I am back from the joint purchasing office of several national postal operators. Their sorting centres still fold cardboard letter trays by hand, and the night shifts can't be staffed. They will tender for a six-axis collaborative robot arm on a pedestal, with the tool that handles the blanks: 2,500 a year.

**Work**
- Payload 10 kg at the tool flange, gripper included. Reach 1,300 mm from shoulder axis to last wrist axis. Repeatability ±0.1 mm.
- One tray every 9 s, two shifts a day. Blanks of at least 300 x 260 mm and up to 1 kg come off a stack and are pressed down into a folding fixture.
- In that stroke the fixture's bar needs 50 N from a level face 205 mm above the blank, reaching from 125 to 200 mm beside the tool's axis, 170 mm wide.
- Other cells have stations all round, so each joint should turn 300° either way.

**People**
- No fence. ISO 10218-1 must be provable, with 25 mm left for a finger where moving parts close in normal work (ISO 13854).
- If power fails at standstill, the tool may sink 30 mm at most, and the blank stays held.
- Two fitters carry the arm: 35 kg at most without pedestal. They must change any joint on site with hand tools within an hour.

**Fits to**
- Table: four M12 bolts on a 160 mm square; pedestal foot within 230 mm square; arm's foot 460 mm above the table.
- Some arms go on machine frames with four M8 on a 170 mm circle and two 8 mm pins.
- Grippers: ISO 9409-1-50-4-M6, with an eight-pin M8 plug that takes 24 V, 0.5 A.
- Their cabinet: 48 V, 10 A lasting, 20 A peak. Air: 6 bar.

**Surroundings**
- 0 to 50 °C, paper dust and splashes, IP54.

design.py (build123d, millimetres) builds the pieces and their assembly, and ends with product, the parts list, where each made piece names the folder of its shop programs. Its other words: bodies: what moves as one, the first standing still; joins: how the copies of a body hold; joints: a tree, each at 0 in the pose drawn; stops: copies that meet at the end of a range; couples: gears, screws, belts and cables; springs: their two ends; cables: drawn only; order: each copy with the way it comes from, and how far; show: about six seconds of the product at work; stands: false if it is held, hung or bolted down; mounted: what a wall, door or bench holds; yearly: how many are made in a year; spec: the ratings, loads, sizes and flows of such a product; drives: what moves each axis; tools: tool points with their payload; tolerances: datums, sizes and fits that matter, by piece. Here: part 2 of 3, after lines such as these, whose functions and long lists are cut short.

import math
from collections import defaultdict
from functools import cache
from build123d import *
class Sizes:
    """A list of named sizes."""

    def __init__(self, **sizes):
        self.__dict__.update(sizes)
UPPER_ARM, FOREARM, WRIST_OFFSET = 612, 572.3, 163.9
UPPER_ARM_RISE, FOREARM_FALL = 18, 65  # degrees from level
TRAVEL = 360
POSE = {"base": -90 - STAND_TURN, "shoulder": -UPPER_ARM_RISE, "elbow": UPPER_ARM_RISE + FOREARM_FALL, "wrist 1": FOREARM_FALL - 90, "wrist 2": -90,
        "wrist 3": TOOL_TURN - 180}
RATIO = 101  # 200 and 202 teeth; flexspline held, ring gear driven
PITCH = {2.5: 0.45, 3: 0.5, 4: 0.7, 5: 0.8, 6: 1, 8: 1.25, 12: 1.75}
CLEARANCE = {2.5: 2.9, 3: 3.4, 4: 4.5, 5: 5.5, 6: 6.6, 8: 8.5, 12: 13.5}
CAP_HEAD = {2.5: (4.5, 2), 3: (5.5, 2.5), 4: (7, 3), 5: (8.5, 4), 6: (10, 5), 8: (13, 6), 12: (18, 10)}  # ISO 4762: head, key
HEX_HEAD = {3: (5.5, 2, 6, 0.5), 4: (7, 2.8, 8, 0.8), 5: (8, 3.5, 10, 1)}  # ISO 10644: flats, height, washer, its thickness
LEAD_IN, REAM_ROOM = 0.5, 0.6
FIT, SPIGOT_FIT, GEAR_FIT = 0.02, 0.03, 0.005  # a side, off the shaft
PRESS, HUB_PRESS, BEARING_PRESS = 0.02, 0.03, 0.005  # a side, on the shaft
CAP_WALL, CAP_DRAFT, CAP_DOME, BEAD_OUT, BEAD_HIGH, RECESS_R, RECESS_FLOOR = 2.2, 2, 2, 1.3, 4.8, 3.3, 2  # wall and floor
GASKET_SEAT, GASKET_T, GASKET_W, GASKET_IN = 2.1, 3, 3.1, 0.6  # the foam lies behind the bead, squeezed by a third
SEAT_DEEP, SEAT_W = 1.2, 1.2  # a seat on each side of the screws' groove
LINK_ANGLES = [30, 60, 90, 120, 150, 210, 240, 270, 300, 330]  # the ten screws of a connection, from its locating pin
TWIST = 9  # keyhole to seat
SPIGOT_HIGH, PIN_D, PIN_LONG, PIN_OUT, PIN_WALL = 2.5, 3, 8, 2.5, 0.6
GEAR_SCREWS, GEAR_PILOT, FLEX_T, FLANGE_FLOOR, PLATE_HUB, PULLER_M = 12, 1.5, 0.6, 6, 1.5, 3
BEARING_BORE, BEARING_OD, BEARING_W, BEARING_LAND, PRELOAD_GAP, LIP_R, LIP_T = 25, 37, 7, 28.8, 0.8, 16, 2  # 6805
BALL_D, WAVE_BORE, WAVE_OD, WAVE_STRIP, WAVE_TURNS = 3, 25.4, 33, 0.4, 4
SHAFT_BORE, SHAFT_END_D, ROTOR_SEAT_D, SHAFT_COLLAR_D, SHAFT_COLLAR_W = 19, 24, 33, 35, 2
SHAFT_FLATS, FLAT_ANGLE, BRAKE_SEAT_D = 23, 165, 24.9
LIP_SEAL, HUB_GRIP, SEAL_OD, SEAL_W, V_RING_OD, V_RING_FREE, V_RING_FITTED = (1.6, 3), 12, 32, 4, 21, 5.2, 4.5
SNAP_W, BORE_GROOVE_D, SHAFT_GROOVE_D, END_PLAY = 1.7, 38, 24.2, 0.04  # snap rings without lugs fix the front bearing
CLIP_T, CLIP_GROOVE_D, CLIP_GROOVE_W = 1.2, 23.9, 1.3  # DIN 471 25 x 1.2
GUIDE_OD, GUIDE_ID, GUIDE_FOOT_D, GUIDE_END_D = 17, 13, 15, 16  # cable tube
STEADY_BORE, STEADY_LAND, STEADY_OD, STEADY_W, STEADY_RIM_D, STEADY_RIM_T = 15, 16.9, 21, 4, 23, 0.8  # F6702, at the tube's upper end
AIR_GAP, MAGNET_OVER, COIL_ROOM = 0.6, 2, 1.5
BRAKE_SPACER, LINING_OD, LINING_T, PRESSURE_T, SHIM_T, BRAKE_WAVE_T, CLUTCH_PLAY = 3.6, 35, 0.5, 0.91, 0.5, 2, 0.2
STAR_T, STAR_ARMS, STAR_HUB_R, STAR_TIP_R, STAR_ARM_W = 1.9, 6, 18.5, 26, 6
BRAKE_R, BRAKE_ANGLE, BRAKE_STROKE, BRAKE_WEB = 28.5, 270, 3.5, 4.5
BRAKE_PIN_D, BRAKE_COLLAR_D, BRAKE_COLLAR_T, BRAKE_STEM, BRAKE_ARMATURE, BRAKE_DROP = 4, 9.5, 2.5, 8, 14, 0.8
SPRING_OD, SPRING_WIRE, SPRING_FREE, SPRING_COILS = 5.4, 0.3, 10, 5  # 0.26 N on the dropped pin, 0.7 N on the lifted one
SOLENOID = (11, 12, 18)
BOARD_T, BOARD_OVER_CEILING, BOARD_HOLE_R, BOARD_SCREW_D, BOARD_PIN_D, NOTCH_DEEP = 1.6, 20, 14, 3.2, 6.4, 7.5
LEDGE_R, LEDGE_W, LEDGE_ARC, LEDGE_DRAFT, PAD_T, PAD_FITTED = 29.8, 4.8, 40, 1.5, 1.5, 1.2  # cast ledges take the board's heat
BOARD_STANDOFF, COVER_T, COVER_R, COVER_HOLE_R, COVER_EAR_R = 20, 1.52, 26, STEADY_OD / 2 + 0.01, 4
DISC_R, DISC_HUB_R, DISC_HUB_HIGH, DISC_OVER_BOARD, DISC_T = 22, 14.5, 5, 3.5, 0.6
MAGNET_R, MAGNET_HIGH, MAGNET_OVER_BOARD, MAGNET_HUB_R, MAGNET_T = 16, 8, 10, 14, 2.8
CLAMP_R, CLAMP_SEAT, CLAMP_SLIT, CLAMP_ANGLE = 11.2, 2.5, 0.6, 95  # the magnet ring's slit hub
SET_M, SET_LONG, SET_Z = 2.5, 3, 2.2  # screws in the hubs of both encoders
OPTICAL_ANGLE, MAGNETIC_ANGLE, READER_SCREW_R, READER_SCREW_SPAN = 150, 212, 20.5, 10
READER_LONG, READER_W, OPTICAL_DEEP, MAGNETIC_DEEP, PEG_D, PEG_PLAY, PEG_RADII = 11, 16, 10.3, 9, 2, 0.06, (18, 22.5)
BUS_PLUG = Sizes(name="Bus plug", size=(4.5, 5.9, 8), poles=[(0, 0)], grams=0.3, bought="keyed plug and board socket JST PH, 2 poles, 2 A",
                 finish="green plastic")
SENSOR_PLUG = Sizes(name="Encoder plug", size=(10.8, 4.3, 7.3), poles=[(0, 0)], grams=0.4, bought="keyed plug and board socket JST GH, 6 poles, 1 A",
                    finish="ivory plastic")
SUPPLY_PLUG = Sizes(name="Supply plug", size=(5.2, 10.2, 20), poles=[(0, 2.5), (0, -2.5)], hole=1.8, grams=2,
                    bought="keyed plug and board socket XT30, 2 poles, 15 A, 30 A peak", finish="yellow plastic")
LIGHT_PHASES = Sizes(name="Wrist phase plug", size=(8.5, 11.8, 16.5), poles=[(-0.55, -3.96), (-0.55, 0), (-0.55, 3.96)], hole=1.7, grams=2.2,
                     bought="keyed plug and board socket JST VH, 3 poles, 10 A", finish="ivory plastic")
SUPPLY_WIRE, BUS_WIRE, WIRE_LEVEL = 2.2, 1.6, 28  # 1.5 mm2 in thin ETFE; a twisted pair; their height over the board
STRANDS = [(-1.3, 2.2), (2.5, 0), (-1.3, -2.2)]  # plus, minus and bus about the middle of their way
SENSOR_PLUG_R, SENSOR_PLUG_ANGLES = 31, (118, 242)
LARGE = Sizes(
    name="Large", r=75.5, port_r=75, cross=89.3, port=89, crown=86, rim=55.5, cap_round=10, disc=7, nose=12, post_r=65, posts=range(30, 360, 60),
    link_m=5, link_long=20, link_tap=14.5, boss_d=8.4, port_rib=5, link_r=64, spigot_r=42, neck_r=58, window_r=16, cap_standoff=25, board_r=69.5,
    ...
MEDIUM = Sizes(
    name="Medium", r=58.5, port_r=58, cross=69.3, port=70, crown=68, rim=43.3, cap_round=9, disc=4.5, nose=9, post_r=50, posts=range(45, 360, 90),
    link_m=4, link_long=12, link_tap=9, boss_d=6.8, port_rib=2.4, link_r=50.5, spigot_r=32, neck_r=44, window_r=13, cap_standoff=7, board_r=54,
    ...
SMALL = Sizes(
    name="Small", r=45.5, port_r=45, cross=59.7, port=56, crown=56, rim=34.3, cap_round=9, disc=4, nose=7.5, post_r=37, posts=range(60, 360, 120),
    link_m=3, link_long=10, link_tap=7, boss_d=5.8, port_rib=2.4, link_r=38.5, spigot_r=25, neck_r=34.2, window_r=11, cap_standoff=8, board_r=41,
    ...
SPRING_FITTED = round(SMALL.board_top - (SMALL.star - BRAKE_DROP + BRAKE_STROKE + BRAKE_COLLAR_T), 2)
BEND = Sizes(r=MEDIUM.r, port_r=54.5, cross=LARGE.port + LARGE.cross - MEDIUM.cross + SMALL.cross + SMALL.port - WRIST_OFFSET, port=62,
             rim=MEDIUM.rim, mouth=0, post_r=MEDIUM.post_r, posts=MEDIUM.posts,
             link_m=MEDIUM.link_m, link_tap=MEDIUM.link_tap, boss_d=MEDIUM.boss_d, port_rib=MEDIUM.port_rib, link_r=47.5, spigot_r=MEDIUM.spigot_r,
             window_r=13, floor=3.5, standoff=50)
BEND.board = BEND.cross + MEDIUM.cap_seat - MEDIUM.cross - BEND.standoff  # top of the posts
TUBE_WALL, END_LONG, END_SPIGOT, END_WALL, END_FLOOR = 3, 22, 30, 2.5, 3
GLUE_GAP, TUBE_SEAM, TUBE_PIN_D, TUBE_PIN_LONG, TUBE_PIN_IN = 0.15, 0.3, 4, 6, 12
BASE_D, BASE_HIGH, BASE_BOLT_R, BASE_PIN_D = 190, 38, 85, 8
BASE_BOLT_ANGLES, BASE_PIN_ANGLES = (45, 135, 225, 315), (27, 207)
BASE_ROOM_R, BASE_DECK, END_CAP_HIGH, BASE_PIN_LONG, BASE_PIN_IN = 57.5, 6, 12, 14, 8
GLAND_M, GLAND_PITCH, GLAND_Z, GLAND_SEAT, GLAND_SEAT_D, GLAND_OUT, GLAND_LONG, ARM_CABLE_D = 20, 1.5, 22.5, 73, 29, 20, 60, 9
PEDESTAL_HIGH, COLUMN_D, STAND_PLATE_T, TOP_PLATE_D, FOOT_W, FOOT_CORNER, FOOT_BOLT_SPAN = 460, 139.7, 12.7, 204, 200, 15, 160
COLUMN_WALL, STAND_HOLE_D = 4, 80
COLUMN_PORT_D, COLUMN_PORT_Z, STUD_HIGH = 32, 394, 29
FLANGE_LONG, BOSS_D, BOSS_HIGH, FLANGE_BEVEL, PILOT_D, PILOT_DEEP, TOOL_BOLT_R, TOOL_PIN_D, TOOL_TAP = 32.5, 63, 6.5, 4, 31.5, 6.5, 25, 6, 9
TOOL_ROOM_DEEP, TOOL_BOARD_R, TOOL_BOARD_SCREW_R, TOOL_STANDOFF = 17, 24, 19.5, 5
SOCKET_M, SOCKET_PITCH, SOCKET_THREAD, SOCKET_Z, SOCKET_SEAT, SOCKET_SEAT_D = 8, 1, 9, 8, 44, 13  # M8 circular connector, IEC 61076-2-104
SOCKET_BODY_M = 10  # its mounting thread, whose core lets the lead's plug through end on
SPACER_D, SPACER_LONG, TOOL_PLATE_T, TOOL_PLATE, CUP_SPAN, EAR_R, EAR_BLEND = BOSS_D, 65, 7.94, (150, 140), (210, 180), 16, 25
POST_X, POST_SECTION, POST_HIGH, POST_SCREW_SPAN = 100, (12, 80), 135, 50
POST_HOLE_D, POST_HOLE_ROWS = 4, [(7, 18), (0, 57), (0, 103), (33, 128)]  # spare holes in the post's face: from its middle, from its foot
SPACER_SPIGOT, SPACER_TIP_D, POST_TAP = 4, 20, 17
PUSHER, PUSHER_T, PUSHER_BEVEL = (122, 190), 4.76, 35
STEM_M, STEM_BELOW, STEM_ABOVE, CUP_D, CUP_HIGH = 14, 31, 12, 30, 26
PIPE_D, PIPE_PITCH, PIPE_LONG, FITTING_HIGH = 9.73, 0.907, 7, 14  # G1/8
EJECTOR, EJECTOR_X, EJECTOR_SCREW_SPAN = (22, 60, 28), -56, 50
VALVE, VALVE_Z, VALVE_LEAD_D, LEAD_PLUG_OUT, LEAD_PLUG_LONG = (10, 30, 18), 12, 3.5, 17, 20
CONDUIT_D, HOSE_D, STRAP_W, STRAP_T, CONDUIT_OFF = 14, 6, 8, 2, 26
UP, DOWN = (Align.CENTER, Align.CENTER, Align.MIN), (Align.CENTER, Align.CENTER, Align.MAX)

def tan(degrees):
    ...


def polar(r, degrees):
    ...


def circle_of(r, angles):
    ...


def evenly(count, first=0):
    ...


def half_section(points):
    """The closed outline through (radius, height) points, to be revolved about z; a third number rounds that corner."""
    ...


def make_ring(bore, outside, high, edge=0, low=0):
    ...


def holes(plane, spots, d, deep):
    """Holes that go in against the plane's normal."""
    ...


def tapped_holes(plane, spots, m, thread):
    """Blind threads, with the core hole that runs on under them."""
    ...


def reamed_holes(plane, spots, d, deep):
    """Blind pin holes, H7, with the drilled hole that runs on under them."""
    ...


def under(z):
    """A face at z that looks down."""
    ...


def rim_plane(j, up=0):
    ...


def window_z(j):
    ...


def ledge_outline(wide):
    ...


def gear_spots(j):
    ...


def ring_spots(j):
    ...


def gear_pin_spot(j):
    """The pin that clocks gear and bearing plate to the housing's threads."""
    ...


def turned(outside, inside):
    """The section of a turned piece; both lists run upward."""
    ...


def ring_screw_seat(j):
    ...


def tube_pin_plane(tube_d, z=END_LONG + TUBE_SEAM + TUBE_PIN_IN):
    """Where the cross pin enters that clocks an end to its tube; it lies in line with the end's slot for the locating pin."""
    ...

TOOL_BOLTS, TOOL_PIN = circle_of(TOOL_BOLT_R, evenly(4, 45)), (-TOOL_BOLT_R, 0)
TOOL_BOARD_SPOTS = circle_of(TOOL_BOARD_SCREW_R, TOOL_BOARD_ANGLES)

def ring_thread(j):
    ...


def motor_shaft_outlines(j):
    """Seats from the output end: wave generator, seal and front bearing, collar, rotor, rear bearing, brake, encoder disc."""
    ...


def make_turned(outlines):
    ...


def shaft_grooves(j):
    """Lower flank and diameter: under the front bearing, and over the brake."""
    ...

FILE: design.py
def make_motor_shaft(j):
    with BuildPart() as shaft:
        revolve(turned(*motor_shaft_outlines(j)), Axis.Z)
        add([make_ring(d, BEARING_LAND, CLIP_GROOVE_W, low=z) for z, d in shaft_grooves(j)], mode=Mode.SUBTRACT)
        with Locations((0, 0, j.flats)), PolarLocations(SHAFT_FLATS / 2, 2):  # drive the brake's pressure plates and the encoder disc
            Box(5, 20, 25, align=(Align.MIN, Align.CENTER, Align.MIN), mode=Mode.SUBTRACT)
    return shaft.part


def rotor_hub_outlines(j):
    seat, bore = j.rotor_bore / 2 - FIT, ROTOR_SEAT_D / 2
    return ([(seat + 2, -2), (seat + 2, 0), (seat, 0), (seat, j.rotor_high - LEAD_IN), (seat - LEAD_IN, j.rotor_high)],
            [(SHAFT_COLLAR_D / 2 + 1, -2), (SHAFT_COLLAR_D / 2 + 1, 0), (bore + LEAD_IN, 0), (bore, LEAD_IN), (bore, HUB_GRIP), (seat - 3, HUB_GRIP),
             (seat - 3, j.rotor_high)])


def make_rotor_hub(j):
    return make_turned(rotor_hub_outlines(j))


def cable_tube_outlines(j):
    """Seats from below: for the output flange and the V-ring, for the encoder's ring, in the cover plate's bearing."""
    r, foot, end, journal = GUIDE_OD / 2, GUIDE_FOOT_D / 2 + PRESS, GUIDE_END_D / 2 - GEAR_FIT, STEADY_BORE / 2 - GEAR_FIT
    low, grip, ring = j.nose - FLANGE_FLOOR + 1, j.shaft_low, j.board_top + MAGNET_OVER_BOARD
    top = j.cover + STEADY_W
    return ([(foot - 0.3, low), (foot, low + 0.3), (foot, grip), (r, grip), (r, ring), (end, ring), (end, ring + MAGNET_HIGH),
             (journal, ring + MAGNET_HIGH + LEAD_IN), (journal, top - LEAD_IN), (journal - 0.3, top)],
            [(GUIDE_ID / 2, low), (GUIDE_ID / 2, top - 1), (GUIDE_ID / 2 + 0.3, top)])


def make_cable_tube(j):
    return make_turned(cable_tube_outlines(j))


def make_bearing_ring(inner):
    with BuildPart() as ring:
        add(make_ring(*((BEARING_BORE, BEARING_LAND) if inner else (BEARING_LAND + 0.1, BEARING_OD)), BEARING_W, 0.3))
        with Locations((0, 0, BEARING_W / 2)):
            Torus((BEARING_BORE + BEARING_OD) / 4, BALL_D / 2 + (0.05 if inner else 0), mode=Mode.SUBTRACT if inner else Mode.ADD)
    return ring.part


def make_steady_ring(inner):
    with BuildPart() as ring:
        add(make_ring(*((STEADY_BORE, STEADY_LAND) if inner else (STEADY_LAND + 0.1, STEADY_OD)), STEADY_W, 0.2))
        if not inner:
            add(make_ring(STEADY_OD - 1, STEADY_RIM_D, STEADY_RIM_T))
    return ring.part


def make_stator(j):
    return make_ring(j.gap_d, j.motor_d, j.stack, 0.4)


def make_windings(j):
    inner, outer = j.gap_d / 2 + 1.3, j.motor_d / 2 - j.coil_rim
    with BuildPart() as coils:
        for z, way in ((0, -1), (j.stack, 1)):
            bevel, tip = z + way * (j.coil - 1.5), z + way * j.coil
            revolve(half_section([(inner, z), (outer, z), (outer, bevel), (outer - 1.5, tip), (inner + 1.5, tip), (inner, bevel)]), Axis.Z)
    return coils.part


def make_rotor(j):
    return make_ring(j.rotor_bore, j.gap_d - 2 * AIR_GAP, j.rotor_high, 0.4)


# ---- Brake
def brake_spacer_outlines():
    land, bore = BEARING_LAND / 2 - 0.1, (BRAKE_SEAT_D + CLUTCH_PLAY) / 2
    return [(land, 0), (land, BRAKE_SPACER)], [(bore + 0.3, 0), (bore, 0.3), (bore, BRAKE_SPACER)]


def make_brake_spacer():
    return make_turned(brake_spacer_outlines())


def spoked_outline(hub, tip, wide, angles, root_round, tip_round):
    """Corners (x, y, radius) of a hub with straight arms."""
    corners, half = [], math.degrees(math.asin(wide / 2 / hub))
    for a in angles:
        ends = [(Vector(tip, side * wide / 2).rotate(Axis.Z, a)) for side in (-1, 1)]
        corners += [(*polar(hub, a - half), root_round), *((p.X, p.Y, tip_round) for p in ends), (*polar(hub, a + half), root_round)]
        span = 360 / len(angles) - 2 * half
        corners.append((*polar(hub / math.cos(math.radians(span / 2)), a + half + span / 2), hub - 1.3 * root_round / tan(span / 2)))
    return corners


def rounded_outline(corners):
    with BuildSketch() as outline:
        Polygon(*[c[:2] for c in corners], align=None)
        for radius in sorted({c[2] for c in corners}):
            fillet([outline.vertices().sort_by_distance(c[:2])[0] for c in corners if c[2] == radius], radius)
    return outline.sketch


def make_flat(corners, bores, thick):
    """A flat piece: its rounded outline, less holes (x, y, diameter)."""
    with BuildPart() as flat:
        with BuildSketch():
            add(rounded_outline(corners))
            for x, y, d in bores:
                with Locations((x, y)):
                    Circle(d / 2, mode=Mode.SUBTRACT)
        extrude(amount=thick)
    return flat.part


def brake_star_flat():
    return spoked_outline(STAR_HUB_R, STAR_TIP_R, STAR_ARM_W, evenly(STAR_ARMS), 1.5, 1.2), [(0, 0, BRAKE_SEAT_D + CLUTCH_PLAY)]


def make_brake_star():
    return make_flat(*brake_star_flat(), STAR_T)


def make_pressure_plate():
    with BuildPart() as plate:
        with BuildSketch(mode=Mode.PRIVATE) as bore:
            Circle((BRAKE_SEAT_D + CLUTCH_PLAY) / 2)
            Rectangle(SHAFT_FLATS + CLUTCH_PLAY, LINING_OD, mode=Mode.INTERSECT)
        with BuildSketch():
            Circle(LINING_OD / 2)
            add(bore.sketch, mode=Mode.SUBTRACT)
        extrude(amount=PRESSURE_T)
    return plate.part


def make_wave_spring():
    with BuildPart() as spring:
        with Locations((WAVE_BORE / 2 + 0.1, 0)):
            Box((WAVE_OD - WAVE_BORE) / 2 - 0.2, WAVE_STRIP, BRAKE_WAVE_T, align=(Align.MIN, Align.CENTER, Align.MIN))
        for turn in range(WAVE_TURNS):
            add(make_ring(WAVE_BORE, WAVE_OD, WAVE_STRIP, low=turn * (BRAKE_WAVE_T - WAVE_STRIP) / (WAVE_TURNS - 1)))
    return spring.part


def brake_pin_outlines():
    """The lower stem runs in the housing; the upper one, which stays soft iron, is the solenoid's armature."""
    r, collar, top = BRAKE_PIN_D / 2 - 0.03, BRAKE_COLLAR_D / 2, BRAKE_COLLAR_T + BRAKE_ARMATURE
    return [(r - 0.4, -BRAKE_STEM), (r, 0.4 - BRAKE_STEM), (r, 0), (collar, 0), (collar, BRAKE_COLLAR_T), (r, BRAKE_COLLAR_T), (r, top - 0.4),
            (r - 0.4, top)], []


def make_brake_pin():
    return make_turned(brake_pin_outlines())


def make_brake_spring():
    return make_ring(SPRING_OD - 2 * SPRING_WIRE, SPRING_OD, SPRING_FITTED)


def make_solenoid():
    with BuildPart() as frame:
        Box(*SOLENOID, align=UP)
        with Locations((0, 0, 1.5)):
            Box(SOLENOID[0], SOLENOID[1] - 2, SOLENOID[2] - 3, align=UP, mode=Mode.SUBTRACT)
        Cylinder(SOLENOID[1] / 2 - 1.3, SOLENOID[2], align=UP)
        Cylinder(BRAKE_PIN_D / 2 + 0.25, BRAKE_ARMATURE - SPRING_FITTED, align=UP, mode=Mode.SUBTRACT)
    return frame.part


def make_circlip():
    with BuildPart() as clip:
        with BuildSketch():
            Circle(CLIP_GROOVE_D / 2 + 3)
            with Locations((CLIP_GROOVE_D / 2 + 1.4, 0)):
                RectangleRounded(6, 10, 1.5)
            Circle(CLIP_GROOVE_D / 2, mode=Mode.SUBTRACT)
            with Locations((CLIP_GROOVE_D / 2, 0)):
                Rectangle(12, 2, mode=Mode.SUBTRACT)
        extrude(amount=CLIP_T)
    return clip.part


# ---- Boards, encoders and plugs
def make_drive_board(j):
    with BuildPart() as board:
        with BuildSketch():
            Circle(j.board_r)
            Circle(BOARD_HOLE_R, mode=Mode.SUBTRACT)
            with Locations((j.board_r, 0)):  # the wires come up here
                RectangleRounded(2 * NOTCH_DEEP, j.notch_w, 1, mode=Mode.SUBTRACT)
            with Locations(*circle_of(j.post_r, j.posts)):
                Circle(BOARD_SCREW_D / 2, mode=Mode.SUBTRACT)
            with Locations(polar(BRAKE_R, BRAKE_ANGLE)):
                Circle(BOARD_PIN_D / 2, mode=Mode.SUBTRACT)
            for kind, r, angle in plug_places(j).values():
                if kind in (SUPPLY_PLUG, LIGHT_PHASES):
                    with Locations(*[Rot(0, 0, angle) * Pos(r + x, y) for x, y in kind.poles]):
                        Circle(kind.hole / 2, mode=Mode.SUBTRACT)
        extrude(amount=BOARD_T)
    return board.part


def make_thermal_pad():
    with BuildPart() as pad:
        extrude(ledge_outline(LEDGE_W), PAD_T, dir=(0, 0, 1))
    return pad.part


def make_tool_board():
    with BuildPart() as board:
        Cylinder(TOOL_BOARD_R, BOARD_T, align=UP)
        add(holes(Plane.XY.offset(BOARD_T), TOOL_BOARD_SPOTS, BOARD_SCREW_D, BOARD_T), mode=Mode.SUBTRACT)
    return board.part


def reader_screws(angle):
    return [tuple(Vector(READER_SCREW_R, side * READER_SCREW_SPAN / 2).rotate(Axis.Z, angle))[:2] for side in (-1, 1)]


def cover_plate_flat(j):
    return (spoked_outline(COVER_R, j.post_r + COVER_EAR_R, 2 * COVER_EAR_R, list(j.posts), 2, COVER_EAR_R - 0.5),
            [(0, 0, 2 * COVER_HOLE_R), *((*p, CLEARANCE[3]) for p in circle_of(j.post_r, j.posts)),
             *((*p, CLEARANCE[2.5]) for a in (OPTICAL_ANGLE, MAGNETIC_ANGLE) for p in reader_screws(a)),
             *((*polar(r, a), PEG_D) for a in (OPTICAL_ANGLE, MAGNETIC_ANGLE) for r in PEG_RADII)])


def make_cover_plate(j):
    return make_flat(*cover_plate_flat(j), COVER_T)


def set_screw_plane(r):
    return Plane((r, 0, SET_Z), x_dir=(0, 1, 0), z_dir=(1, 0, 0))


CLAMP_PLANE = Plane((CLAMP_R, CLAMP_SEAT, SET_Z), x_dir=(1, 0, 0), z_dir=(0, 1, 0))


def wheel_section(bore, hub, rim, high, thick):
    return turned([(hub, 0), (hub, high - thick), (rim, high - thick), (rim, high)], [(bore + 0.3, 0), (bore, 0.3), (bore, high)])


def make_encoder_disc():
    with BuildPart() as disc:
        revolve(wheel_section(SHAFT_END_D / 2, DISC_HUB_R, DISC_R, DISC_HUB_HIGH, DISC_T), Axis.Z)
        add(holes(set_screw_plane(DISC_HUB_R), [(0, 0)], SET_M, SET_LONG), mode=Mode.SUBTRACT)
    return disc.part


def make_encoder_ring():
    hub = MAGNET_HIGH - MAGNET_T
    with BuildPart() as ring:
        revolve(wheel_section(GUIDE_END_D / 2, MAGNET_HUB_R, MAGNET_R, MAGNET_HIGH, MAGNET_T), Axis.Z)
        Box(MAGNET_R, CLAMP_SLIT, hub, align=(Align.MIN, Align.CENTER, Align.MIN), mode=Mode.SUBTRACT)
        with Locations((0, 0, hub)):  # frees the jaws from the ring
            Box(MAGNET_R, 2 * MAGNET_R, CLAMP_SLIT, align=(Align.MIN, Align.CENTER, Align.MAX), mode=Mode.SUBTRACT)
        with Locations((CLAMP_R - SET_M, CLAMP_SEAT)):  # seat of the screw's head
            Box(MAGNET_R, MAGNET_R, hub, align=Align.MIN, mode=Mode.SUBTRACT)
        add([holes(CLAMP_PLANE, [(0, 0)], CLEARANCE[SET_M], CLAMP_SEAT), holes(CLAMP_PLANE, [(0, 0)], SET_M, MAGNET_R)], mode=Mode.SUBTRACT)
    return ring.part


def make_reader(deep):
    """An encoder's reader; two pegs locate it under the cover plate, which is z = 0."""
    with BuildPart() as reader:
        with BuildSketch():
            with Locations((MAGNET_R + 0.5, 0)):
                RectangleRounded(READER_LONG, READER_W, 1.5, align=(Align.MIN, Align.CENTER))
        extrude(amount=-deep)
        with Locations(*[(r, 0) for r in PEG_RADII]):
            Cylinder((PEG_D - PEG_PLAY) / 2, COVER_T, align=UP)
        chamfer(reader.edges().group_by(Axis.Z)[-1], 0.3)
        add(holes(Plane.XY, reader_screws(0), 2.5, 6), mode=Mode.SUBTRACT)
    return reader.part


def make_plug(kind):
    """A plug in its board socket."""
    x, y, z = kind.size
    with BuildPart() as plug:
        Box(x, y, 0.55 * z, align=UP)
        Box(x - 1, y - 1, z, align=UP)
        with Locations((x / 4, 0)):  # latch or key
            Box(x / 2, y / 3, 0.85 * z, align=UP)
    return plug.part


def make_base_connector():
    with BuildPart() as elbow:
        Cylinder(GLAND_M / 2, 10, align=DOWN)
        with BuildSketch():
            RegularPolygon(12, 6, major_radius=False)
        extrude(amount=5)
        with BuildSketch(Plane.XY.offset(5)):
            RectangleRounded(28, 26, 8)
        extrude(amount=GLAND_OUT + 8)
        fillet(elbow.edges().group_by(Axis.Z)[-1], 5)
        arm = Plane((0, 0, GLAND_OUT), x_dir=(0, 1, 0), z_dir=(1, 0, 0))
        with Locations(arm):
            Cylinder(11.5, 34, align=UP)
        with BuildSketch(arm.offset(34)):
            RegularPolygon(12, 6, major_radius=False)
        extrude(amount=12)
        with Locations(arm.offset(46)):  # bend guard
            Cone(10, 6.5, GLAND_LONG - 46, align=UP)
    return elbow.part


def make_end_cap():
    """A steel cup in a rubber skin, which is oversize."""
    r, inner = BASE_ROOM_R + 0.25, BASE_ROOM_R - 1.5
    return make_turned(([(0, 0), (r, 0), (r, END_CAP_HIGH - 1.5), (r - 0.6, END_CAP_HIGH)], [(0, 1.5), (inner, 1.5), (inner, END_CAP_HIGH)]))


def make_lead_plug():
    """The angled plug on the tool socket, whose seat is z = 0."""
    with BuildPart() as plug:
        with Locations((0, 0, 4)):
            Cylinder(5, LEAD_PLUG_OUT + 1, align=UP)
        fillet(plug.edges().group_by(Axis.Z)[-1], 0.4)
        with Locations(Plane((0, 0, LEAD_PLUG_OUT), z_dir=(0, 1, 0))):
            Cone(4.5, 3.5, LEAD_PLUG_LONG, align=UP)
        Cylinder(SOCKET_M / 2, 10, align=UP, mode=Mode.SUBTRACT)
    return plug.part


def make_tool_socket():
    with BuildPart() as socket:
        Cylinder(SOCKET_BODY_M / 2, SOCKET_THREAD - 2, align=DOWN)
        with BuildSketch():
            RegularPolygon(5.5, 6, major_radius=False)
        extrude(amount=3)
        Cylinder(SOCKET_M / 2, 10, align=UP)
        add(holes(Plane.XY.offset(10), [(0, 0), *circle_of(2, evenly(7))], 0.8, 4), mode=Mode.SUBTRACT)
    return socket.part


# ---- Pedestal
def corners_of(x, y):
    return [(a * x / 2, b * y / 2) for a, b in ((1, 1), (-1, 1), (-1, -1), (1, -1))]


def pedestal_foot_flat():
    return [(*p, FOOT_CORNER) for p in corners_of(FOOT_W, FOOT_W)], [(0, 0, STAND_HOLE_D),
                                                                     *((*p, CLEARANCE[12]) for p in corners_of(FOOT_BOLT_SPAN, FOOT_BOLT_SPAN))]


def make_pedestal_foot():
    return make_flat(*pedestal_foot_flat(), STAND_PLATE_T)


COLUMN_LONG = PEDESTAL_HIGH - 2 * STAND_PLATE_T
COLUMN_PORT = Plane((-COLUMN_D / 2, 0, COLUMN_PORT_Z - STAND_PLATE_T), x_dir=(0, 1, 0), z_dir=(-1, 0, 0))


def make_pedestal_column():
    with BuildPart() as column:
        add(make_ring(COLUMN_D - 2 * COLUMN_WALL, COLUMN_D, COLUMN_LONG))
        add(holes(COLUMN_PORT.offset(1), [(0, 0)], COLUMN_PORT_D, 15), mode=Mode.SUBTRACT)
    return column.part


def make_pedestal_top():
    face = Plane.XY.offset(STAND_PLATE_T)
    with BuildPart() as top:
        add(make_ring(STAND_HOLE_D, TOP_PLATE_D, STAND_PLATE_T))
        add([holes(face, circle_of(BASE_BOLT_R, BASE_BOLT_ANGLES), 8, STAND_PLATE_T),
             holes(face, circle_of(BASE_BOLT_R, BASE_PIN_ANGLES), BASE_PIN_D, BASE_PIN_IN)], mode=Mode.SUBTRACT)
    return top.part


def make_grommet():
    r, barb = COLUMN_PORT_D / 2, -COLUMN_WALL - 2
    return make_turned(([(r - 0.5, barb - 3), (r + 0.8, barb), (r, barb), (r, 0), (r + 3, 0), (r + 2, 3)], [(r - 2, barb - 3), (r - 2, 3)]))


# ---- Suction tool and straps
POST_SCREWS = [(POST_X, side * POST_SCREW_SPAN / 2) for side in (-1, 1)]
POST_FACE, POST_HOLES = Plane.YZ.offset(POST_SECTION[0] / 2), sorted({(side * y, z) for y, z in POST_HOLE_ROWS for side in (-1, 1)})
EJECTOR_SCREWS = [(EJECTOR_X, side * EJECTOR_SCREW_SPAN / 2) for side in (-1, 1)]
EJECTOR_PORTS = [(EJECTOR_X + x, y) for x, y in corners_of(11, 28)]


def tool_spacer_outlines():
    tip, r, spigot, top = SPACER_TIP_D / 2 - 0.15, SPACER_D / 2, PILOT_D / 2 - FIT, SPACER_LONG + SPACER_SPIGOT
    return [(tip - LEAD_IN, -SPACER_SPIGOT), (tip, LEAD_IN - SPACER_SPIGOT), (tip, 0), (r, 0), (r, SPACER_LONG), (spigot, SPACER_LONG),
            (spigot, top - LEAD_IN), (spigot - LEAD_IN, top)], []


def make_tool_spacer():
    face = Plane.XY.offset(SPACER_LONG)
    with BuildPart() as spacer:
        revolve(turned(*tool_spacer_outlines()), Axis.Z)
        add([holes(face, TOOL_BOLTS, CLEARANCE[6], SPACER_LONG), reamed_holes(face, [TOOL_PIN], TOOL_PIN_D, TOOL_PIN_D)], mode=Mode.SUBTRACT)
    return spacer.part


def tool_plate_flat():
    """A plate with an ear for each cup, and a tongue for the post."""
    (x, y), (u, v), tongue = (s / 2 for s in TOOL_PLATE), (s / 2 for s in CUP_SPAN), POST_X + POST_SECTION[0] / 2 + 4
    ear = [(x, y - 36, EAR_BLEND), (u + 1.4 * EAR_R, v, EAR_R - 2), (u, v + 1.4 * EAR_R, EAR_R - 2), (x - 14, y, EAR_BLEND)]
    front = [(tongue, POST_SECTION[1] / 2, 4), (x + 6, POST_SECTION[1] / 2, 4), *ear[1:]]
    half = [*front, *((-a, b, r) for a, b, r in ear[::-1])]
    return ([*half, *((a, -b, r) for a, b, r in half[::-1])],
            [(0, 0, SPACER_TIP_D), *((*p, STEM_M + 0.5) for p in corners_of(*CUP_SPAN)), *((*p, CLEARANCE[6]) for p in TOOL_BOLTS + POST_SCREWS),
             *((*p, 4) for p in EJECTOR_SCREWS)])


def make_tool_plate():
    return make_flat(*tool_plate_flat(), TOOL_PLATE_T)


def make_pusher_post():
    spots = [(0, y) for x, y in POST_SCREWS]
    with BuildPart() as post:
        Box(*POST_SECTION, POST_HIGH, align=UP)
        add([tapped_holes(face, spots, 6, POST_TAP) for face in (under(0), Plane.XY.offset(POST_HIGH))], mode=Mode.SUBTRACT)
        add(holes(POST_FACE, POST_HOLES, POST_HOLE_D, POST_SECTION[0]), mode=Mode.SUBTRACT)
    return post.part


def pusher_flat():
    near = POST_X - POST_SECTION[0] / 2 - 1
    half = [(near + PUSHER[0], PUSHER[1] / 2, 4), (near + PUSHER_BEVEL, PUSHER[1] / 2, 4), (near, PUSHER[1] / 2 - PUSHER_BEVEL, 4)]
    return [*half, *((a, -b, r) for a, b, r in half[::-1])], [(*p, CLEARANCE[6]) for p in POST_SCREWS]


def make_pusher():
    return make_flat(*pusher_flat(), PUSHER_T)


def make_hexagon(flats, high, bore, low=0):
    with BuildPart() as hexagon:
        with BuildSketch(Plane.XY.offset(low)):
            RegularPolygon(flats / 2, 6, major_radius=False)
            if bore:
                Circle(bore / 2, mode=Mode.SUBTRACT)
        extrude(amount=high)
    return hexagon.part


def make_cup_stem():
    """A bulkhead stem; z = 0 is the plate's underside."""
    top = TOOL_PLATE_T + STEM_ABOVE
    with BuildPart() as stem:
        Cylinder(STEM_M / 2, top, align=UP)
        Cylinder(STEM_M / 2, STEM_BELOW, align=DOWN)
        add([make_hexagon(22, 9, 0, -9), make_hexagon(17, 12, 0, -STEM_BELOW)])
        add([holes(Plane.XY.offset(top), [(0, 0)], PIPE_D, PIPE_LONG + 2), holes(under(-STEM_BELOW), [(0, 0)], PIPE_D, PIPE_LONG + 2)],
            mode=Mode.SUBTRACT)
        Hole(2)
    return stem.part


def make_cup_nipple():
    with BuildPart() as nipple:
        Cylinder(PIPE_D / 2, PIPE_LONG, align=UP)
        Cylinder(4, 11, align=DOWN)
        add(make_hexagon(17, 5, 0, -5))
        Hole(2)
    return nipple.part


def make_suction_cup():
    r = CUP_D / 2
    return make_turned(([(r, -CUP_HIGH), (r, 0.6 - CUP_HIGH), (8.5, -19), (11.5, -14), (9, -9), (9, 0)],
                        [(r - 1.5, -CUP_HIGH), (6.8, -19), (9.8, -14), (7, -9), (4, -6), (4, 0)]))


def make_hose_fitting():
    with BuildPart() as fitting:
        Cylinder(PIPE_D / 2, PIPE_LONG, align=DOWN)
        Cylinder(5.5, FITTING_HIGH, align=UP)
        add(make_hexagon(13, 8, 0))
        Hole(2)
    return fitting.part


def make_ejector():
    with BuildPart() as block:
        with BuildSketch():
            with Locations((EJECTOR_X, 0)):
                RectangleRounded(*EJECTOR[:2], 3)
            with Locations(*EJECTOR_SCREWS):
                Circle(CLEARANCE[4] / 2, mode=Mode.SUBTRACT)
        extrude(amount=EJECTOR[2])
        with Locations((EJECTOR_X + (EJECTOR[0] + VALVE[0]) / 2, 0, VALVE_Z)):  # solenoid valve
            Box(*VALVE)
        with Locations(Plane((EJECTOR_X, 0, VALVE_Z), z_dir=(-1, 0, 0))):  # silencer on the exhaust
            Cylinder(5, EJECTOR[0] / 2 + 6, align=UP)
        with Locations((EJECTOR_X, 0), *EJECTOR_PORTS):  # push-in ports
            Cylinder(5, EJECTOR[2] + 5, align=UP)
        add(holes(Plane.XY.offset(EJECTOR[2] + 5), [(EJECTOR_X, 0), *EJECTOR_PORTS], 4, 15), mode=Mode.SUBTRACT)
        with Locations((EJECTOR_X, 0, EJECTOR[2] - 10)):  # gallery
            Box(16, 33, 4, mode=Mode.SUBTRACT)
    return block.part


def make_strap(tube_d):
    """A strap round the tube, with the clip that holds the conduit."""
    eye = tube_d / 2 + CONDUIT_OFF
    with BuildPart() as strap:
        Cylinder(tube_d / 2 + STRAP_T, STRAP_W)
        with BuildSketch():
            with Locations((eye - CONDUIT_OFF / 2 - 2, 0)):
                RectangleRounded(CONDUIT_OFF, 16, 3)
            with Locations((eye, 0)):
                Circle(CONDUIT_D / 2 + 5)
                Circle(CONDUIT_D / 2 + 0.5, mode=Mode.SUBTRACT)
        extrude(amount=STRAP_W, both=True)
        Hole(tube_d / 2)
    return strap.part


# ---- Standard fasteners; the origin is the face that bears on the work
def make_cap_screw(m, long):
    head, key = CAP_HEAD[m]
    with BuildPart() as screw:
        Cylinder(m / 2, long, align=DOWN)
        Cylinder(head / 2, m, align=UP)
        add(make_hexagon(key, m / 2, 0, m / 2), mode=Mode.SUBTRACT)
    return screw.part


def make_button_screw():
    with BuildPart() as screw:  # ISO 7380 M3x6
        with BuildSketch(Plane.XZ):
            with BuildLine():
                Polyline((1.3, 1.65), (0, 1.65), (0, -6), (1.5, -6), (1.5, 0), (2.85, 0), (2.85, 0.3))
                RadiusArc((1.3, 1.65), (2.85, 0.3), 3)
            make_face()
        revolve(axis=Axis.Z)
        add(make_hexagon(2, 1.1, 0, 0.55), mode=Mode.SUBTRACT)
    return screw.part


def make_set_screw():
    with BuildPart() as screw:  # ISO 4026
        Cylinder(SET_M / 2, SET_LONG, align=DOWN)
        chamfer(screw.edges().sort_by(Axis.Z)[0], 0.3)
        add(make_hexagon(1.3, 1.2, 0, -1.2), mode=Mode.SUBTRACT)
    return screw.part


def make_link_screw(j):
    flats, high, washer, thick = HEX_HEAD[j.link_m]
    with BuildPart() as screw:
        Cylinder(j.link_m / 2, j.link_long, align=DOWN)
        Cylinder(washer / 2, thick, align=UP)
        add(make_hexagon(flats, high, 0, thick))
    return screw.part


def standoff_thread(long):
    return min(long - 1, 6)


def make_standoff(long):
    with BuildPart() as standoff:
        add(make_hexagon(5.5, long, 0))
        Cylinder(1.5, 6, align=DOWN)
        add(holes(Plane.XY.offset(long), [(0, 0)], 3, standoff_thread(long)), mode=Mode.SUBTRACT)
    return standoff.part


def make_stud():
    with BuildPart() as stud:
        Cylinder(6, STUD_HIGH, align=DOWN)
    return stud.part


def make_spring_pin():
    r, bore = PIN_D / 2, PIN_D / 2 - PIN_WALL
    with BuildPart() as pin:  # ISO 8752, as driven in
        revolve(turned([(r - 0.2, 0), (r, PIN_WALL), (r, PIN_LONG - PIN_WALL), (r - 0.2, PIN_LONG)], [(bore, 0), (bore, PIN_LONG)]), Axis.Z)
        Box(PIN_D, 0.4, PIN_LONG, align=(Align.MIN, Align.CENTER, Align.MIN), mode=Mode.SUBTRACT)
    return pin.part


def make_dowel(d, long):
    with BuildPart() as pin:
        Cylinder(d / 2, long, align=UP)
        chamfer(pin.edges().filter_by(GeomType.CIRCLE), 0.3)
    return pin.part


# ---- Where each copy stands, what holds it, and when it goes in
PIECES, PLACES, BODIES = {}, defaultdict(list), defaultdict(list)
JOINS, JOINTS, STOPS, COUPLES, SPRINGS, DRIVES, CABLES, ORDER = [], [], [], [], [], [], [], []
X, Y, Z = Vector(1, 0, 0), Vector(0, 1, 0), Vector(0, 0, 1)
GREY, BLUE, BRIGHT, WHITE = "#6b6b6e paint", "#84aac4 plastic", "aluminium", "white paint"


def at(frame, *point):
    return [round(v, 4) for v in (frame * Pos(*point or (0, 0, 0))).position]


def way(frame, *direction):
    return [round(v, 7) for v in (frame * Pos(*direction)).position - frame.position]


def made(name, material, finish, **more):
    PIECES[name] = {"folder": name.lower().replace(" ", "_"), "material": material, "finish": finish, **more}
    return name


def bought(name, what, **more):
    PIECES[name] = {"bought": what, **more}
    return name


def put(piece, body, place):
    PLACES[piece].append(place)
    BODIES[body].append(f"{piece}-{len(PLACES[piece])}")
    return BODIES[body][-1]


def step(copies, frame, side, travel, **more):
    """The copies come in along the frame's z, from above (1) or below (-1)."""
    return {"put": copies if isinstance(copies, list) else [copies], "from": way(frame, 0, 0, side), "travel": travel, **more}


def thread(male, m, start, end, pitch=None):
    return {"male": male, "d": m, "pitch": pitch or PITCH[m], "from": list(start), "to": list(end)}


def cap_screws(m, long, body, frame, spots):
    piece = bought(f"Screw M{m}x{long}, thread lock", f"ISO4762 M{m}x{long}")
    return [put(piece, body, frame * Pos(*p)) for p in spots]


def standoffs(long, body, frame, spots):
    piece = bought(f"Standoff M3x{long}, thread lock", f"nickel-plated hexagon pillar M3, male and female, {long} high, stud 6", material="brass",
                   finish="nickel", grams=round(0.22 * long + 0.1, 1),
                   threads=[thread(True, 3, (0, 0, 0), (0, 0, -6)), thread(False, 3, (0, 0, long), (0, 0, long - standoff_thread(long)))])
    return [put(piece, body, frame * Pos(*p)) for p in spots]


def locating_pin():
    return bought("Locating pin", f"slotted spring pin ISO 8752 {PIN_D} x {PIN_LONG}, heavy duty", material="spring steel", finish="blackened steel",
                  grams=0.26, flexible=True)


def link_screws(j, body, face, holder, steps):
    """The pin and ten screws stand in the face first; the keyhole flange is twisted under their heads."""
    # The screws are drawn home. At their step they stay a turn out; after the twist, and before the band goes on, an open torque
    # spanner tightens them crosswise through the groove (8, 3 and 1.3 N m)
    piece = bought(f"Link screw M{j.link_m}, thread lock", f"hexagon screw with captive washer ISO 10644 M{j.link_m}x{j.link_long}, 10.9",
                   material="steel", finish="steel", grams=round(0.035 * j.link_m ** 3, 1),
                   threads=[thread(True, j.link_m, (0, 0, 0), (0, 0, -j.link_long))])
    pin = put(locating_pin(), body, face * Pos(j.link_r, 0, PIN_OUT - PIN_LONG))
    JOINS.append([pin, holder, "press"])
    steps.append(step(pin, face, 1, 15))
    steps.append(step([put(piece, body, face * Pos(*p, j.disc)) for p in circle_of(j.link_r, LINK_ANGLES)], face, 1, 30))

def twist_on(group, j, body, face, flange, side):
    """A group goes on by its keyholes (side 1) or by its screws (-1). A band then covers the screws; where the seam turns, it lies on a slide ring."""
    ORDER.append(step("@" + group, face, side, 40, turn={"at": at(face), "axis": way(face, 0, 0, 1), "angle": -side * TWIST}))
    seat = face * Pos(0, 0, j.disc - SEAT_W)
    if "output" in flange:
        covers = [put(made(f"{j.name} slide ring", "acetal (POM)", "white plastic", flexible=True), body, seat),
                  put(made(f"{j.name} sealing band", "rubber NBR", "black rubber"), body, seat)]
    else:
        covers = [put(made(f"{j.name} tube band", "rubber NBR", "black rubber"), body, seat)]
    for cover, beneath in zip(covers, [flange, *covers]):
        JOINS.append([cover, beneath, "clamp" if "slide" in cover else "press"])  # the band's own stretch holds it, and shuts the split ring
        ORDER.append({"put": [cover], "in_place": "opened"})  # a band is endless: it waits on the housing and is drawn over the seam


def put_cap(j, body, frame):
    gasket = put(made(f"{j.name} cap gasket", "foam", "#55565a rubber"), body, frame * Location(rim_plane(j, GASKET_SEAT / 2).offset(-GASKET_T / 2)))  # closed-cell EPDM
    cap = put(made(f"{j.name} cap", "PP", BLUE), body, frame)
    # Low-strength lock here, high-strength on the pillars, which so stay in when a cap is opened
    screws = [put(bought("Cap screw, thread lock", "ISO7380 M3x6", finish="blackened steel"), body, frame * Pos(*p, j.cap_seat + RECESS_FLOOR))
              for p in circle_of(j.post_r, j.posts)]
    ORDER.extend([step(gasket, frame, 1, 60), step(cap, frame, 1, 70), step(screws, frame, 1, 20)])


def wire(d, colour, *corners):
    """A wire along (body, point) corners, each rounded to just over three diameters."""
    points = [Vector(*p) for _, p in corners]
    ways = [(b - a).normalized() for a, b in zip(points, points[1:])]
    through = [[corners[0][0], points[0], ways[0]]]
    for (body, _), p, u, v in zip(corners[1:], points[1:], ways, ways[1:]):
        leg = 3.2 * d * tan(u.get_angle(v) / 2)
        through += [[body, p - u * leg, u], [body, p + v * leg, v]] if leg > 0.5 else [[body, p, (u + v).normalized()]]
    cable(d, colour + " plastic", *through, [corners[-1][0], points[-1], ways[-1]])


def cable(d, finish, *through):
    CABLES.append({"d": d, "finish": finish,
                   "through": [[body, [round(v, 2) for v in p], [round(v, 4) for v in Vector(*u).normalized()]] for body, p, u in through]})


def plug_places(j):
    """Each plug's kind and place on the drive board."""
    kinds = {"port supply": SUPPLY_PLUG, "tube supply": SUPPLY_PLUG, "port bus": BUS_PLUG, "tube bus": BUS_PLUG, "phases": j.phases}
    places = {use: (kind, j.plug_r, angle) for (use, kind), angle in zip(kinds.items(), j.plugs)}
    return places | {use: (SENSOR_PLUG, SENSOR_PLUG_R, angle) for use, angle in zip(("optical", "magnetic"), SENSOR_PLUG_ANGLES)}


def plug_piece(kind):
    return bought(kind.name, kind.bought, material="PA6", finish=kind.finish, grams=kind.grams)


def module_wires(j, body, frame):
    """Lays the module's own leads. Gives the ways of plus, minus and bus from their plugs to the port, and down the cable tube."""
    notch = j.board_r - NOTCH_DEEP / 2

    def from_plug(use, pole, lift=0):
        kind, r, angle = plug_places(j)[use]
        x, y, _ = Vector(r + kind.poles[pole][0], kind.poles[pole][1]).rotate(Axis.Z, angle)
        level = max(kind.size[2] + 3.25 * j.wire, WIRE_LEVEL) + lift
        return [(x, y, j.board_top + kind.size[2]), (x, y, j.board_top + level)]

    def fixed(points):
        return [(body, at(frame, *p)) for p in points]

    def lane(k, d):
        """The wires pass the notch in two staggered rows."""
        return notch + (k % 2 - 0.5) * (d + 0.6), 0.6 * k * d

    leads = len(j.phases.poles)
    for k, (u, v) in enumerate(j.phases.poles):
        top, low, down, (x, y) = from_plug("phases", k), j.deck + 3.3 * j.wire, lane(k - leads, j.wire), (j.lead_r + 0.6 * u, 0.8 * v)
        wire(j.wire, ("blue", "green", "yellow")[3 * k // leads],
             *fixed([*top, (*down, top[1][2]), (*down, low + 5), (x, y, low - 2), (x, y, j.stack_top + j.coil)]))
    for use, angle, side in (("optical", OPTICAL_ANGLE, -1), ("magnetic", MAGNETIC_ANGLE, 1)):
        x, y, z = from_plug(use, 0)[0]
        wire(1, "grey", *fixed([(x, y, z), (x, y, j.cover - 5),
                                tuple(Vector(MAGNET_R + READER_LONG - 2, side * READER_W / 2, j.cover - 5).rotate(Axis.Z, angle))]))
    to_port, to_tube = [], []
    for k, (kind, pole) in enumerate((("supply", 0), ("supply", 1), ("bus", 0))):
        x, y = STRANDS[k]
        top, down = from_plug("port " + kind, pole), lane(3 - k, SUPPLY_WIRE)
        to_port.append(fixed([*top, (*down, top[1][2]), (*down, window_z(j) + 2), (j.port - 1, y, j.cross - x)]))
        top = from_plug("tube " + kind, pole, pole)
        to_tube.append(fixed([*top, (x, y, top[1][2]), (x, y, j.board_top + MAGNET_OVER_BOARD)]))
    return to_port, to_tube


def build_module(axis, j, body, frame, out_body, out):
    """One joint module. The housing stands at frame, on body; the output flange at out, on out_body."""
    n, spin, wheel, bolt = j.name, axis + " rotor", axis + " brake star", axis + " brake pin"

    def high(z, angle=0, r=0):
        return frame * Rot(0, 0, angle) * Pos(r, 0, z)

    def bearing(z):  # 6805-2RS C4: sealed, greased for life, and with the wider clearance, as both rings of the front one are pressed
        return [put(bought("Shaft bearing inner ring", "BEARING 6805", clearance="C4"), spin, high(z)),
                put(bought("Shaft bearing outer ring", "BEARING 6805", clearance="C4"), body, high(z))]

    motor = f"frameless torque motor {j.motor_d} x {j.stack}, bore {j.rotor_bore}, {j.motor_torque} N m, wound for {j.rpm} rpm at 48 V"
    housing = put(made(f"{n} housing", "aluminium A380", GREY), body, frame)
    stator = put(bought(f"{n} motor stator", motor, material="laminated silicon steel", finish="steel", grams=j.motor_grams[0]), body,
                 high(j.stack_low))
    windings = put(bought(f"{n} motor windings", motor, material="copper, potted", finish="copper", grams=j.motor_grams[1]), body, high(j.stack_low))
    rotor = put(bought(f"{n} motor rotor", motor, material="steel ring with neodymium magnets", finish="nickel", grams=j.motor_grams[2]), spin,
                high(j.rotor_low))
    shaft = put(made(f"{n} hollow shaft", "alloy steel 42CrMo4", "steel"), spin, high(0, FLAT_ANGLE))
    front, rear = bearing(j.front_bearing), bearing(j.ceiling)
    shaft_steps, carrier = [{"put": [shaft]}], shaft
    if j.rotor_bore > ROTOR_SEAT_D:
        carrier = put(made(f"{n} rotor hub", "aluminium 6061-T6", BRIGHT), spin, high(j.rotor_low))
        JOINS.append([carrier, shaft, "press"])
        shaft_steps.append(step(carrier, frame, 1, 80))
    shaft_steps += [step(rotor, frame, 1, 80), step(rear, frame, 1, 40)]
    preload = put(bought("Bearing wave washer", "wave spring washer 31 x 36.5 x 0.3, for 37 mm bore, 60 N", material="spring steel",
                         finish="blackened steel", grams=0.7, flexible=True), body, high(j.ceiling + BEARING_W))
    plate = put(made(f"{n} bearing plate", "aluminium 6061-T6", BRIGHT), body, frame)
    gear_pin = put(locating_pin(), body, frame * Pos(*gear_pin_spot(j), j.plate - 1.5))
    # The front bearing is the fixed one: lip and shoulder take the wave generator's thrust (210 N at most) one way, two snap rings the other
    snaps = [put(bought(f"Bearing {side} snap ring", f"{side} circlip without lugs {size} x {CLIP_T}, groove {groove} x {CLIP_GROOVE_W}",
                        material="spring steel", finish="blackened steel", grams=grams, flexible=True), owner, high(z))
             for side, size, groove, grams, owner, z in (("bore", f"SB {BEARING_OD}", BORE_GROOVE_D, 1.7, body, j.bore_groove - CLIP_T),
                                                         ("shaft", f"SW {BEARING_BORE}", SHAFT_GROOVE_D, 1.2, spin, j.shaft_groove))]
    seal = put(bought("Motor shaft seal", f"rotary shaft seal {BEARING_BORE} x {SEAL_OD} x {SEAL_W}, without spring, NBR", material="rubber NBR",
                      finish="black rubber", grams=1.3), body, high(j.shaft_seal))
    JOINS.extend([[stator, housing, "glue"], [rotor, carrier, "glue"], [front[0], shaft, "press"], [rear[0], shaft, "press"],
                  [front[1], plate, "press"], [gear_pin, plate, "press"], [seal, plate, "press"], [snaps[0], plate, "snap"], [snaps[1], shaft, "snap"]])

    unit = f"strain wave reducer, hat unit {j.gear}, 100 to 1, {j.gear_torque} N m, {j.series} series, with crossed roller bearing"
    tapped = [thread(False, j.gear_m, (*p, j.ring_top), (*p, j.ring_top + ring_thread(j))) for p in ring_spots(j)]
    gear = [put(bought(f"{n} {part}", unit, material=material, finish=finish, grams=grams, **more), *stands)
            for grams, (part, material, finish, stands, more) in zip(j.gear_grams, [
        ("flexspline", "alloy steel", "steel", (body, frame), {}), ("ring gear", "ductile iron", "grey steel", (out_body, out), {}),
        ("wave generator", "bearing steel", "steel", (spin, frame), {}),
        ("output bearing outer ring", "bearing steel", "steel", (body, frame), {}),
        ("output bearing inner ring", "bearing steel", "steel", (out_body, out), {"threads": tapped}),
        ("lip seal", "rubber NBR", "black rubber", (body, frame), {})])]
    flange = put(made(f"{n} output flange", "aluminium 7075-T6", BRIGHT), out_body, out)
    guide = put(made(f"{n} cable tube", "aluminium 6061-T6", BRIGHT), out_body, out)
    v_ring = put(bought("Cable tube seal", f"V-ring face seal V-14A, for a shaft of {GUIDE_FOOT_D}, NBR", material="rubber NBR", finish="black rubber",
                        grams=0.8), out_body, out * Pos(0, 0, j.nose + GEAR_PILOT))
    JOINS.extend([[guide, flange, "press"], [v_ring, guide, "press"], [gear[2], shaft, "press"]])

    lining = bought("Brake friction washer", "friction washer 25.2 x 35 x 0.5", material="phenolic laminate", finish="brown plastic", grams=0.3)
    pressure = made("Brake pressure plate", "steel C45", "blackened steel")
    # All of the clutch slides on. The shim is picked from 0.1 to 1.2, in steps of 0.1, until the star slips within 5 % of its torque
    clutch = [put(made("Brake spacer", "free-cutting steel 11SMnPb30", "blackened steel"), spin, high(j.ceiling + BEARING_W)),
              put(pressure, spin, high(j.star - LINING_T - PRESSURE_T, FLAT_ANGLE)), put(lining, spin, high(j.star - LINING_T)),
              star := put(made("Brake star", "steel C45", "blackened steel"), wheel, high(j.star)),
              upper_lining := put(lining, spin, high(j.star + STAR_T)), put(pressure, spin, high(j.star + STAR_T + LINING_T, FLAT_ANGLE)),
              put(bought("Brake shim", f"shim ring DIN 988 {BEARING_BORE} x {LINING_OD} x {SHIM_T}", material="steel", finish="steel", grams=1.8), spin,
                  high(j.clip - BRAKE_WAVE_T - SHIM_T)),
              put(bought(f"{n} brake wave spring", f"nested wave spring washer {WAVE_BORE} x {WAVE_OD}, three waves, free 4.2, {j.brake_newtons} N at "
                         f"{BRAKE_WAVE_T} mm: the brake slips at {j.slip} N m", material="spring steel", finish="steel", grams=4, flexible=True),
                  spin, high(j.clip - BRAKE_WAVE_T)),
              put(bought("Brake circlip", "shaft circlip DIN 471 25 x 1.2, groove 23.9 x 1.3", material="spring steel", finish="blackened steel",
                         grams=2, flexible=True), spin, high(j.clip))]
    collar = j.star - BRAKE_DROP + BRAKE_STROKE
    pin = put(made("Brake pin", "cold-heading steel C10C", "blackened steel"), bolt, high(collar, BRAKE_ANGLE, BRAKE_R))
    spring = put(made("Brake spring", "spring steel", "steel"), body, high(collar + BRAKE_COLLAR_T, BRAKE_ANGLE, BRAKE_R))

    board = put(made(f"{n} drive board", "FR4", "green"), body, high(j.board))
    pads = [put(made("Thermal pad", "silicone", "grey rubber"), body, high(j.board - PAD_FITTED, angle)) for angle in j.ledges]  # filled, 5 W/m K
    # The board pulls the pin with 48 V for 0.1 s: 1100 ampere-turns when hot, 0.75 N across the full stroke against the spring's 0.26.
    # It then pulses the coil to a mean of 6 V, which holds 1.5 N against 0.7 with 0.75 W
    solenoid = put(bought("Brake solenoid", f"pull solenoid 12 V, 3 W, 48 V for 0.1 s, class F, board mount, bore 4.5, stroke {BRAKE_STROKE}",
                          material="zinc steel", finish="zinc steel", grams=10), body, high(j.board_top, BRAKE_ANGLE, BRAKE_R))
    plugs = [put(plug_piece(kind), body, high(j.board_top, angle, r)) for kind, r, angle in plug_places(j).values()]
    optical = "reflective optical incremental encoder, disc 44, bore 24, 1000 lines, gap 0.5 to 2, 3.3 V"
    magnetic = "magnetic encoder ring and reader 32, bore 16, absolute 18 bit, 3.3 V"
    disc_seat, ring_seat = high(j.board_top + DISC_OVER_BOARD, FLAT_ANGLE), high(j.board_top + MAGNET_OVER_BOARD, CLAMP_ANGLE)
    set_face, clamp_face = disc_seat * Location(set_screw_plane(SHAFT_FLATS / 2 + SET_LONG)), ring_seat * Location(CLAMP_PLANE)
    disc = put(bought("Motor encoder disc", optical, material="aluminium", finish="blackened steel", grams=4,
                      threads=[thread(False, SET_M, (DISC_HUB_R, 0, SET_Z), (SHAFT_END_D / 2, 0, SET_Z))]), spin, disc_seat)
    ring = put(bought("Output encoder ring", magnetic, material="steel", finish="grey steel", grams=26,
                      threads=[thread(False, SET_M, (CLAMP_R, -CLAMP_SLIT / 2, SET_Z), (CLAMP_R, -6, SET_Z))]), out_body, ring_seat)
    wheel_steps = [step(disc, frame, 1, 60),
                   step(put(bought("Encoder set screw, thread lock", f"ISO4026 M{SET_M}x{SET_LONG}"), spin, set_face), set_face, 1, 12),
                   step(ring, frame, 1, 60), step(cap_screws(SET_M, 6, out_body, clamp_face, [(0, 0)]), clamp_face, 1, 14)]
    reader_threads = [thread(False, 2.5, (*p, 0), (*p, -6)) for p in reader_screws(0)]
    readers = [put(bought(name, what, material="PBT-GF30", finish=finish, grams=3, threads=reader_threads), body, high(j.cover, angle))
               for name, what, finish, angle in (("Motor encoder reader", optical, "brown plastic", OPTICAL_ANGLE),
                                                 ("Output encoder reader", magnetic, "black plastic", MAGNETIC_ANGLE))]
    cover = put(made(f"{n} cover plate", "aluminium 5052-H32", BRIGHT), body, high(j.cover))
    small_screws = cap_screws(2.5, 6, body, high(j.cover + COVER_T), reader_screws(OPTICAL_ANGLE) + reader_screws(MAGNETIC_ANGLE))
    # This bearing centres the cover plate, with both readers, on the encoder's ring: a push on the wires or on the cap moves them as one
    steady = [put(bought(f"Encoder bearing {part} ring", f"flanged ball bearing F6702-2RS, {STEADY_BORE} x {STEADY_OD} x {STEADY_W}",
                         material="bearing steel", finish="steel", grams=grams), owner, high(j.cover - STEADY_RIM_T))
              for part, grams, owner in (("inner", 1.3, out_body), ("outer", 2.6, body))]
    JOINS.extend([[clutch[-1], shaft, "snap"], [ring, guide, "clamp"], [steady[1], cover, "glue"], *([pad, housing, "glue"] for pad in pads)])
    JOINS.extend([part, board, "solder"] for part in (solenoid, *plugs))

    posts = circle_of(j.post_r, j.posts)
    # The drive is pressed together on the bench, each bearing by the ring that grips, with the shaft's far end on the anvil. It then slides
    # into the warm housing on a mandrel, and comes out as one. The gear's screws are tightened while the shaft is turned
    ORDER.extend([
        {"group": axis + " shaft", "steps": shaft_steps},
        {"group": axis + " plate", "steps": [{"put": [plate]}, *(step(part, frame, 1, 20) for part in (front, snaps[0], gear_pin))]},
        {"group": axis + " drive", "steps": [{"put": [f"@{axis} shaft"]},
                                             *(step(part, frame, -1, 60) for part in (f"@{axis} plate", snaps[1], seal, gear))]},
        {"group": axis + " output", "steps": [{"put": [guide]}, step(v_ring, frame, -1, 20), step(flange, frame, -1, 20)]},
        {"group": axis + " board", "steps": [{"put": [board]}, step([solenoid, *plugs], frame, 1, 20)]},
        {"group": axis + " cover", "steps": [{"put": [cover]}, *(step(part, frame, -1, 20) for part in (steady, *readers)),
                                             step(small_screws, frame, 1, 20)]}])
    steps = [
        {"put": [housing]}, step([stator, windings], frame, -1, 110), step(preload, frame, -1, 110), step(f"@{axis} drive", frame, -1, 130),
        step(cap_screws(j.gear_m, j.gear_long, body, frame * Location(under(j.race)), gear_spots(j)), frame, -1, 70),
        step(f"@{axis} output", frame, -1, 150),
        step(cap_screws(j.gear_m, j.ring_long, out_body, out * Location(under(ring_screw_seat(j))), ring_spots(j)), frame, -1, 50),
        *(step(part, frame, 1, 80) for part in (*clutch, pin, spring, pads, f"@{axis} board")),
        step(standoffs(BOARD_STANDOFF, body, high(j.board_top), posts), frame, 1, 70), *wheel_steps, step(f"@{axis} cover", frame, 1, 50),
        step(standoffs(j.cap_standoff, body, high(j.cover + COVER_T), posts), frame, 1, 50)]

    sense = 1 if list(BODIES).index(body) < list(BODIES).index(out_body) else -1  # base and shoulder stand on their outputs
    pivot = {"at": at(frame, 0, 0, j.cross), "axis": way(frame, 0, 0, 1)}
    JOINTS.extend([
        {"name": axis, "type": "hinge", **dict(zip(("on", "moves"), (body, out_body)[::sense])), **pivot,
         "range": [-TRAVEL - POSE[axis], TRAVEL - POSE[axis]]},
        {"name": spin, "type": "hinge", "on": body, "moves": spin, **pivot},
        {"name": axis + " brake slip", "type": "hinge", "on": spin, "moves": wheel, **pivot, "holds_by": [upper_lining, star]},
        {"name": axis + " brake", "type": "slide", "on": body, "moves": bolt, "at": at(high(collar, BRAKE_ANGLE, BRAKE_R)),
         "axis": way(frame, 0, 0, -1), "range": [0, BRAKE_STROKE]}])
    # The solenoid holds the pin at 0; the spring drives it to the end of its stroke, where the star strikes it and slips
    STOPS.extend([{"joint": axis + " brake", "at": 0, "between": [pin, solenoid]},
                  {"joint": axis + " brake", "at": BRAKE_STROKE, "between": [pin, housing]}])
    SPRINGS.append({"copy": spring, "from": [bolt, at(high(collar + BRAKE_COLLAR_T, BRAKE_ANGLE, BRAKE_R))],
                    "to": [body, at(high(j.board_top, BRAKE_ANGLE, BRAKE_R))]})
    COUPLES.append({"follows": spin, "drive": axis, "ratio": sense * RATIO, "between": [gear[2], gear[1]], "unit": True})
    DRIVES.append({"joint": axis, "by": [stator, rotor], "rated": j.rated, "peak": j.peak, "speed": j.speed, "brake": True})
    to_port, to_tube = module_wires(j, body, frame)
    return Sizes(steps=steps, housing=housing, flange=flange, plugs=dict(zip(plug_places(j), plugs)), to_port=to_port, to_tube=to_tube)


def build_tube(name, d, body, j, root_face, holder, end_face):
    """A tube with both ends bonded in (cold-curing epoxy) and pinned, twisted onto the port that carries it."""
    # It cures in a jig that holds both joining faces parallel within 0.05 and at their distance within 0.1
    root = put(made(f"{name} root", "aluminium 6061-T6", BRIGHT), body, root_face)
    tube = put(made(f"{name} tube", "aluminium 6061-T6", BRIGHT), body, root_face * Pos(0, 0, END_LONG + TUBE_SEAM))
    end = put(made(f"{name} end", "aluminium 6061-T6", BRIGHT), body, end_face)
    steps = [{"put": [root]}, step(tube, root_face, 1, END_SPIGOT + 10), step(end, root_face, 1, END_SPIGOT + 10)]
    for piece, face in ((root, root_face), (end, end_face)):
        side = face * Location(tube_pin_plane(d))
        pin = put(bought("Tube pin", f"ISO2338 {TUBE_PIN_D}x{TUBE_PIN_LONG}"), body, side * Pos(0, 0, -TUBE_PIN_LONG))
        JOINS.extend([[piece, tube, "glue"], [pin, tube, "press"]])
        steps.append(step(pin, side, 1, 15))
    link_screws(j, body, root_face, holder, ORDER)
    ORDER.append({"group": name, "steps": steps})
    twist_on(name, j, body, root_face, root, 1)
    return end


def frame_at(j, crossing, port, cap):
    return Location(Plane(crossing - cap * j.cross, x_dir=port, z_dir=cap))


STAND, TURRET, UPPER, FORE, WRIST_A, WRIST_B, HAND = LINKS = ["stand", "shoulder link", "upper arm", "forearm", "first wrist link",
                                                              "second wrist link", "tool"]
BODIES.update({link: [] for link in LINKS})
UPPER_WAY, FORE_WAY = (-X).rotate(Axis.Y, UPPER_ARM_RISE), (-X).rotate(Axis.Y, -FOREARM_FALL)
WAIST = Z * (PEDESTAL_HIGH + BASE_HIGH + LARGE.cross)
SHOULDER = WAIST - Y * (LARGE.port + LARGE.cross)
ELBOW = SHOULDER + UPPER_WAY * UPPER_ARM
CROOK = ELBOW + Y * (MEDIUM.cross + BEND.cross)
WRIST_1 = CROOK + FORE_WAY * FOREARM
WRIST_2 = WRIST_1 - Y * (SMALL.cross + SMALL.port)
WRIST_3 = WRIST_2 + X * (SMALL.cross + SMALL.port)
F1, F2, F3 = frame_at(LARGE, WAIST, -Y, Z), frame_at(LARGE, SHOULDER, UPPER_WAY, -Y), frame_at(MEDIUM, ELBOW, -UPPER_WAY, -Y)
FB, F4, F5, F6 = frame_at(BEND, CROOK, FORE_WAY, Y), frame_at(SMALL, WRIST_1, -FORE_WAY,
                                                              Y), frame_at(SMALL, WRIST_2, Y, -X), frame_at(SMALL, WRIST_3, -X, Z)
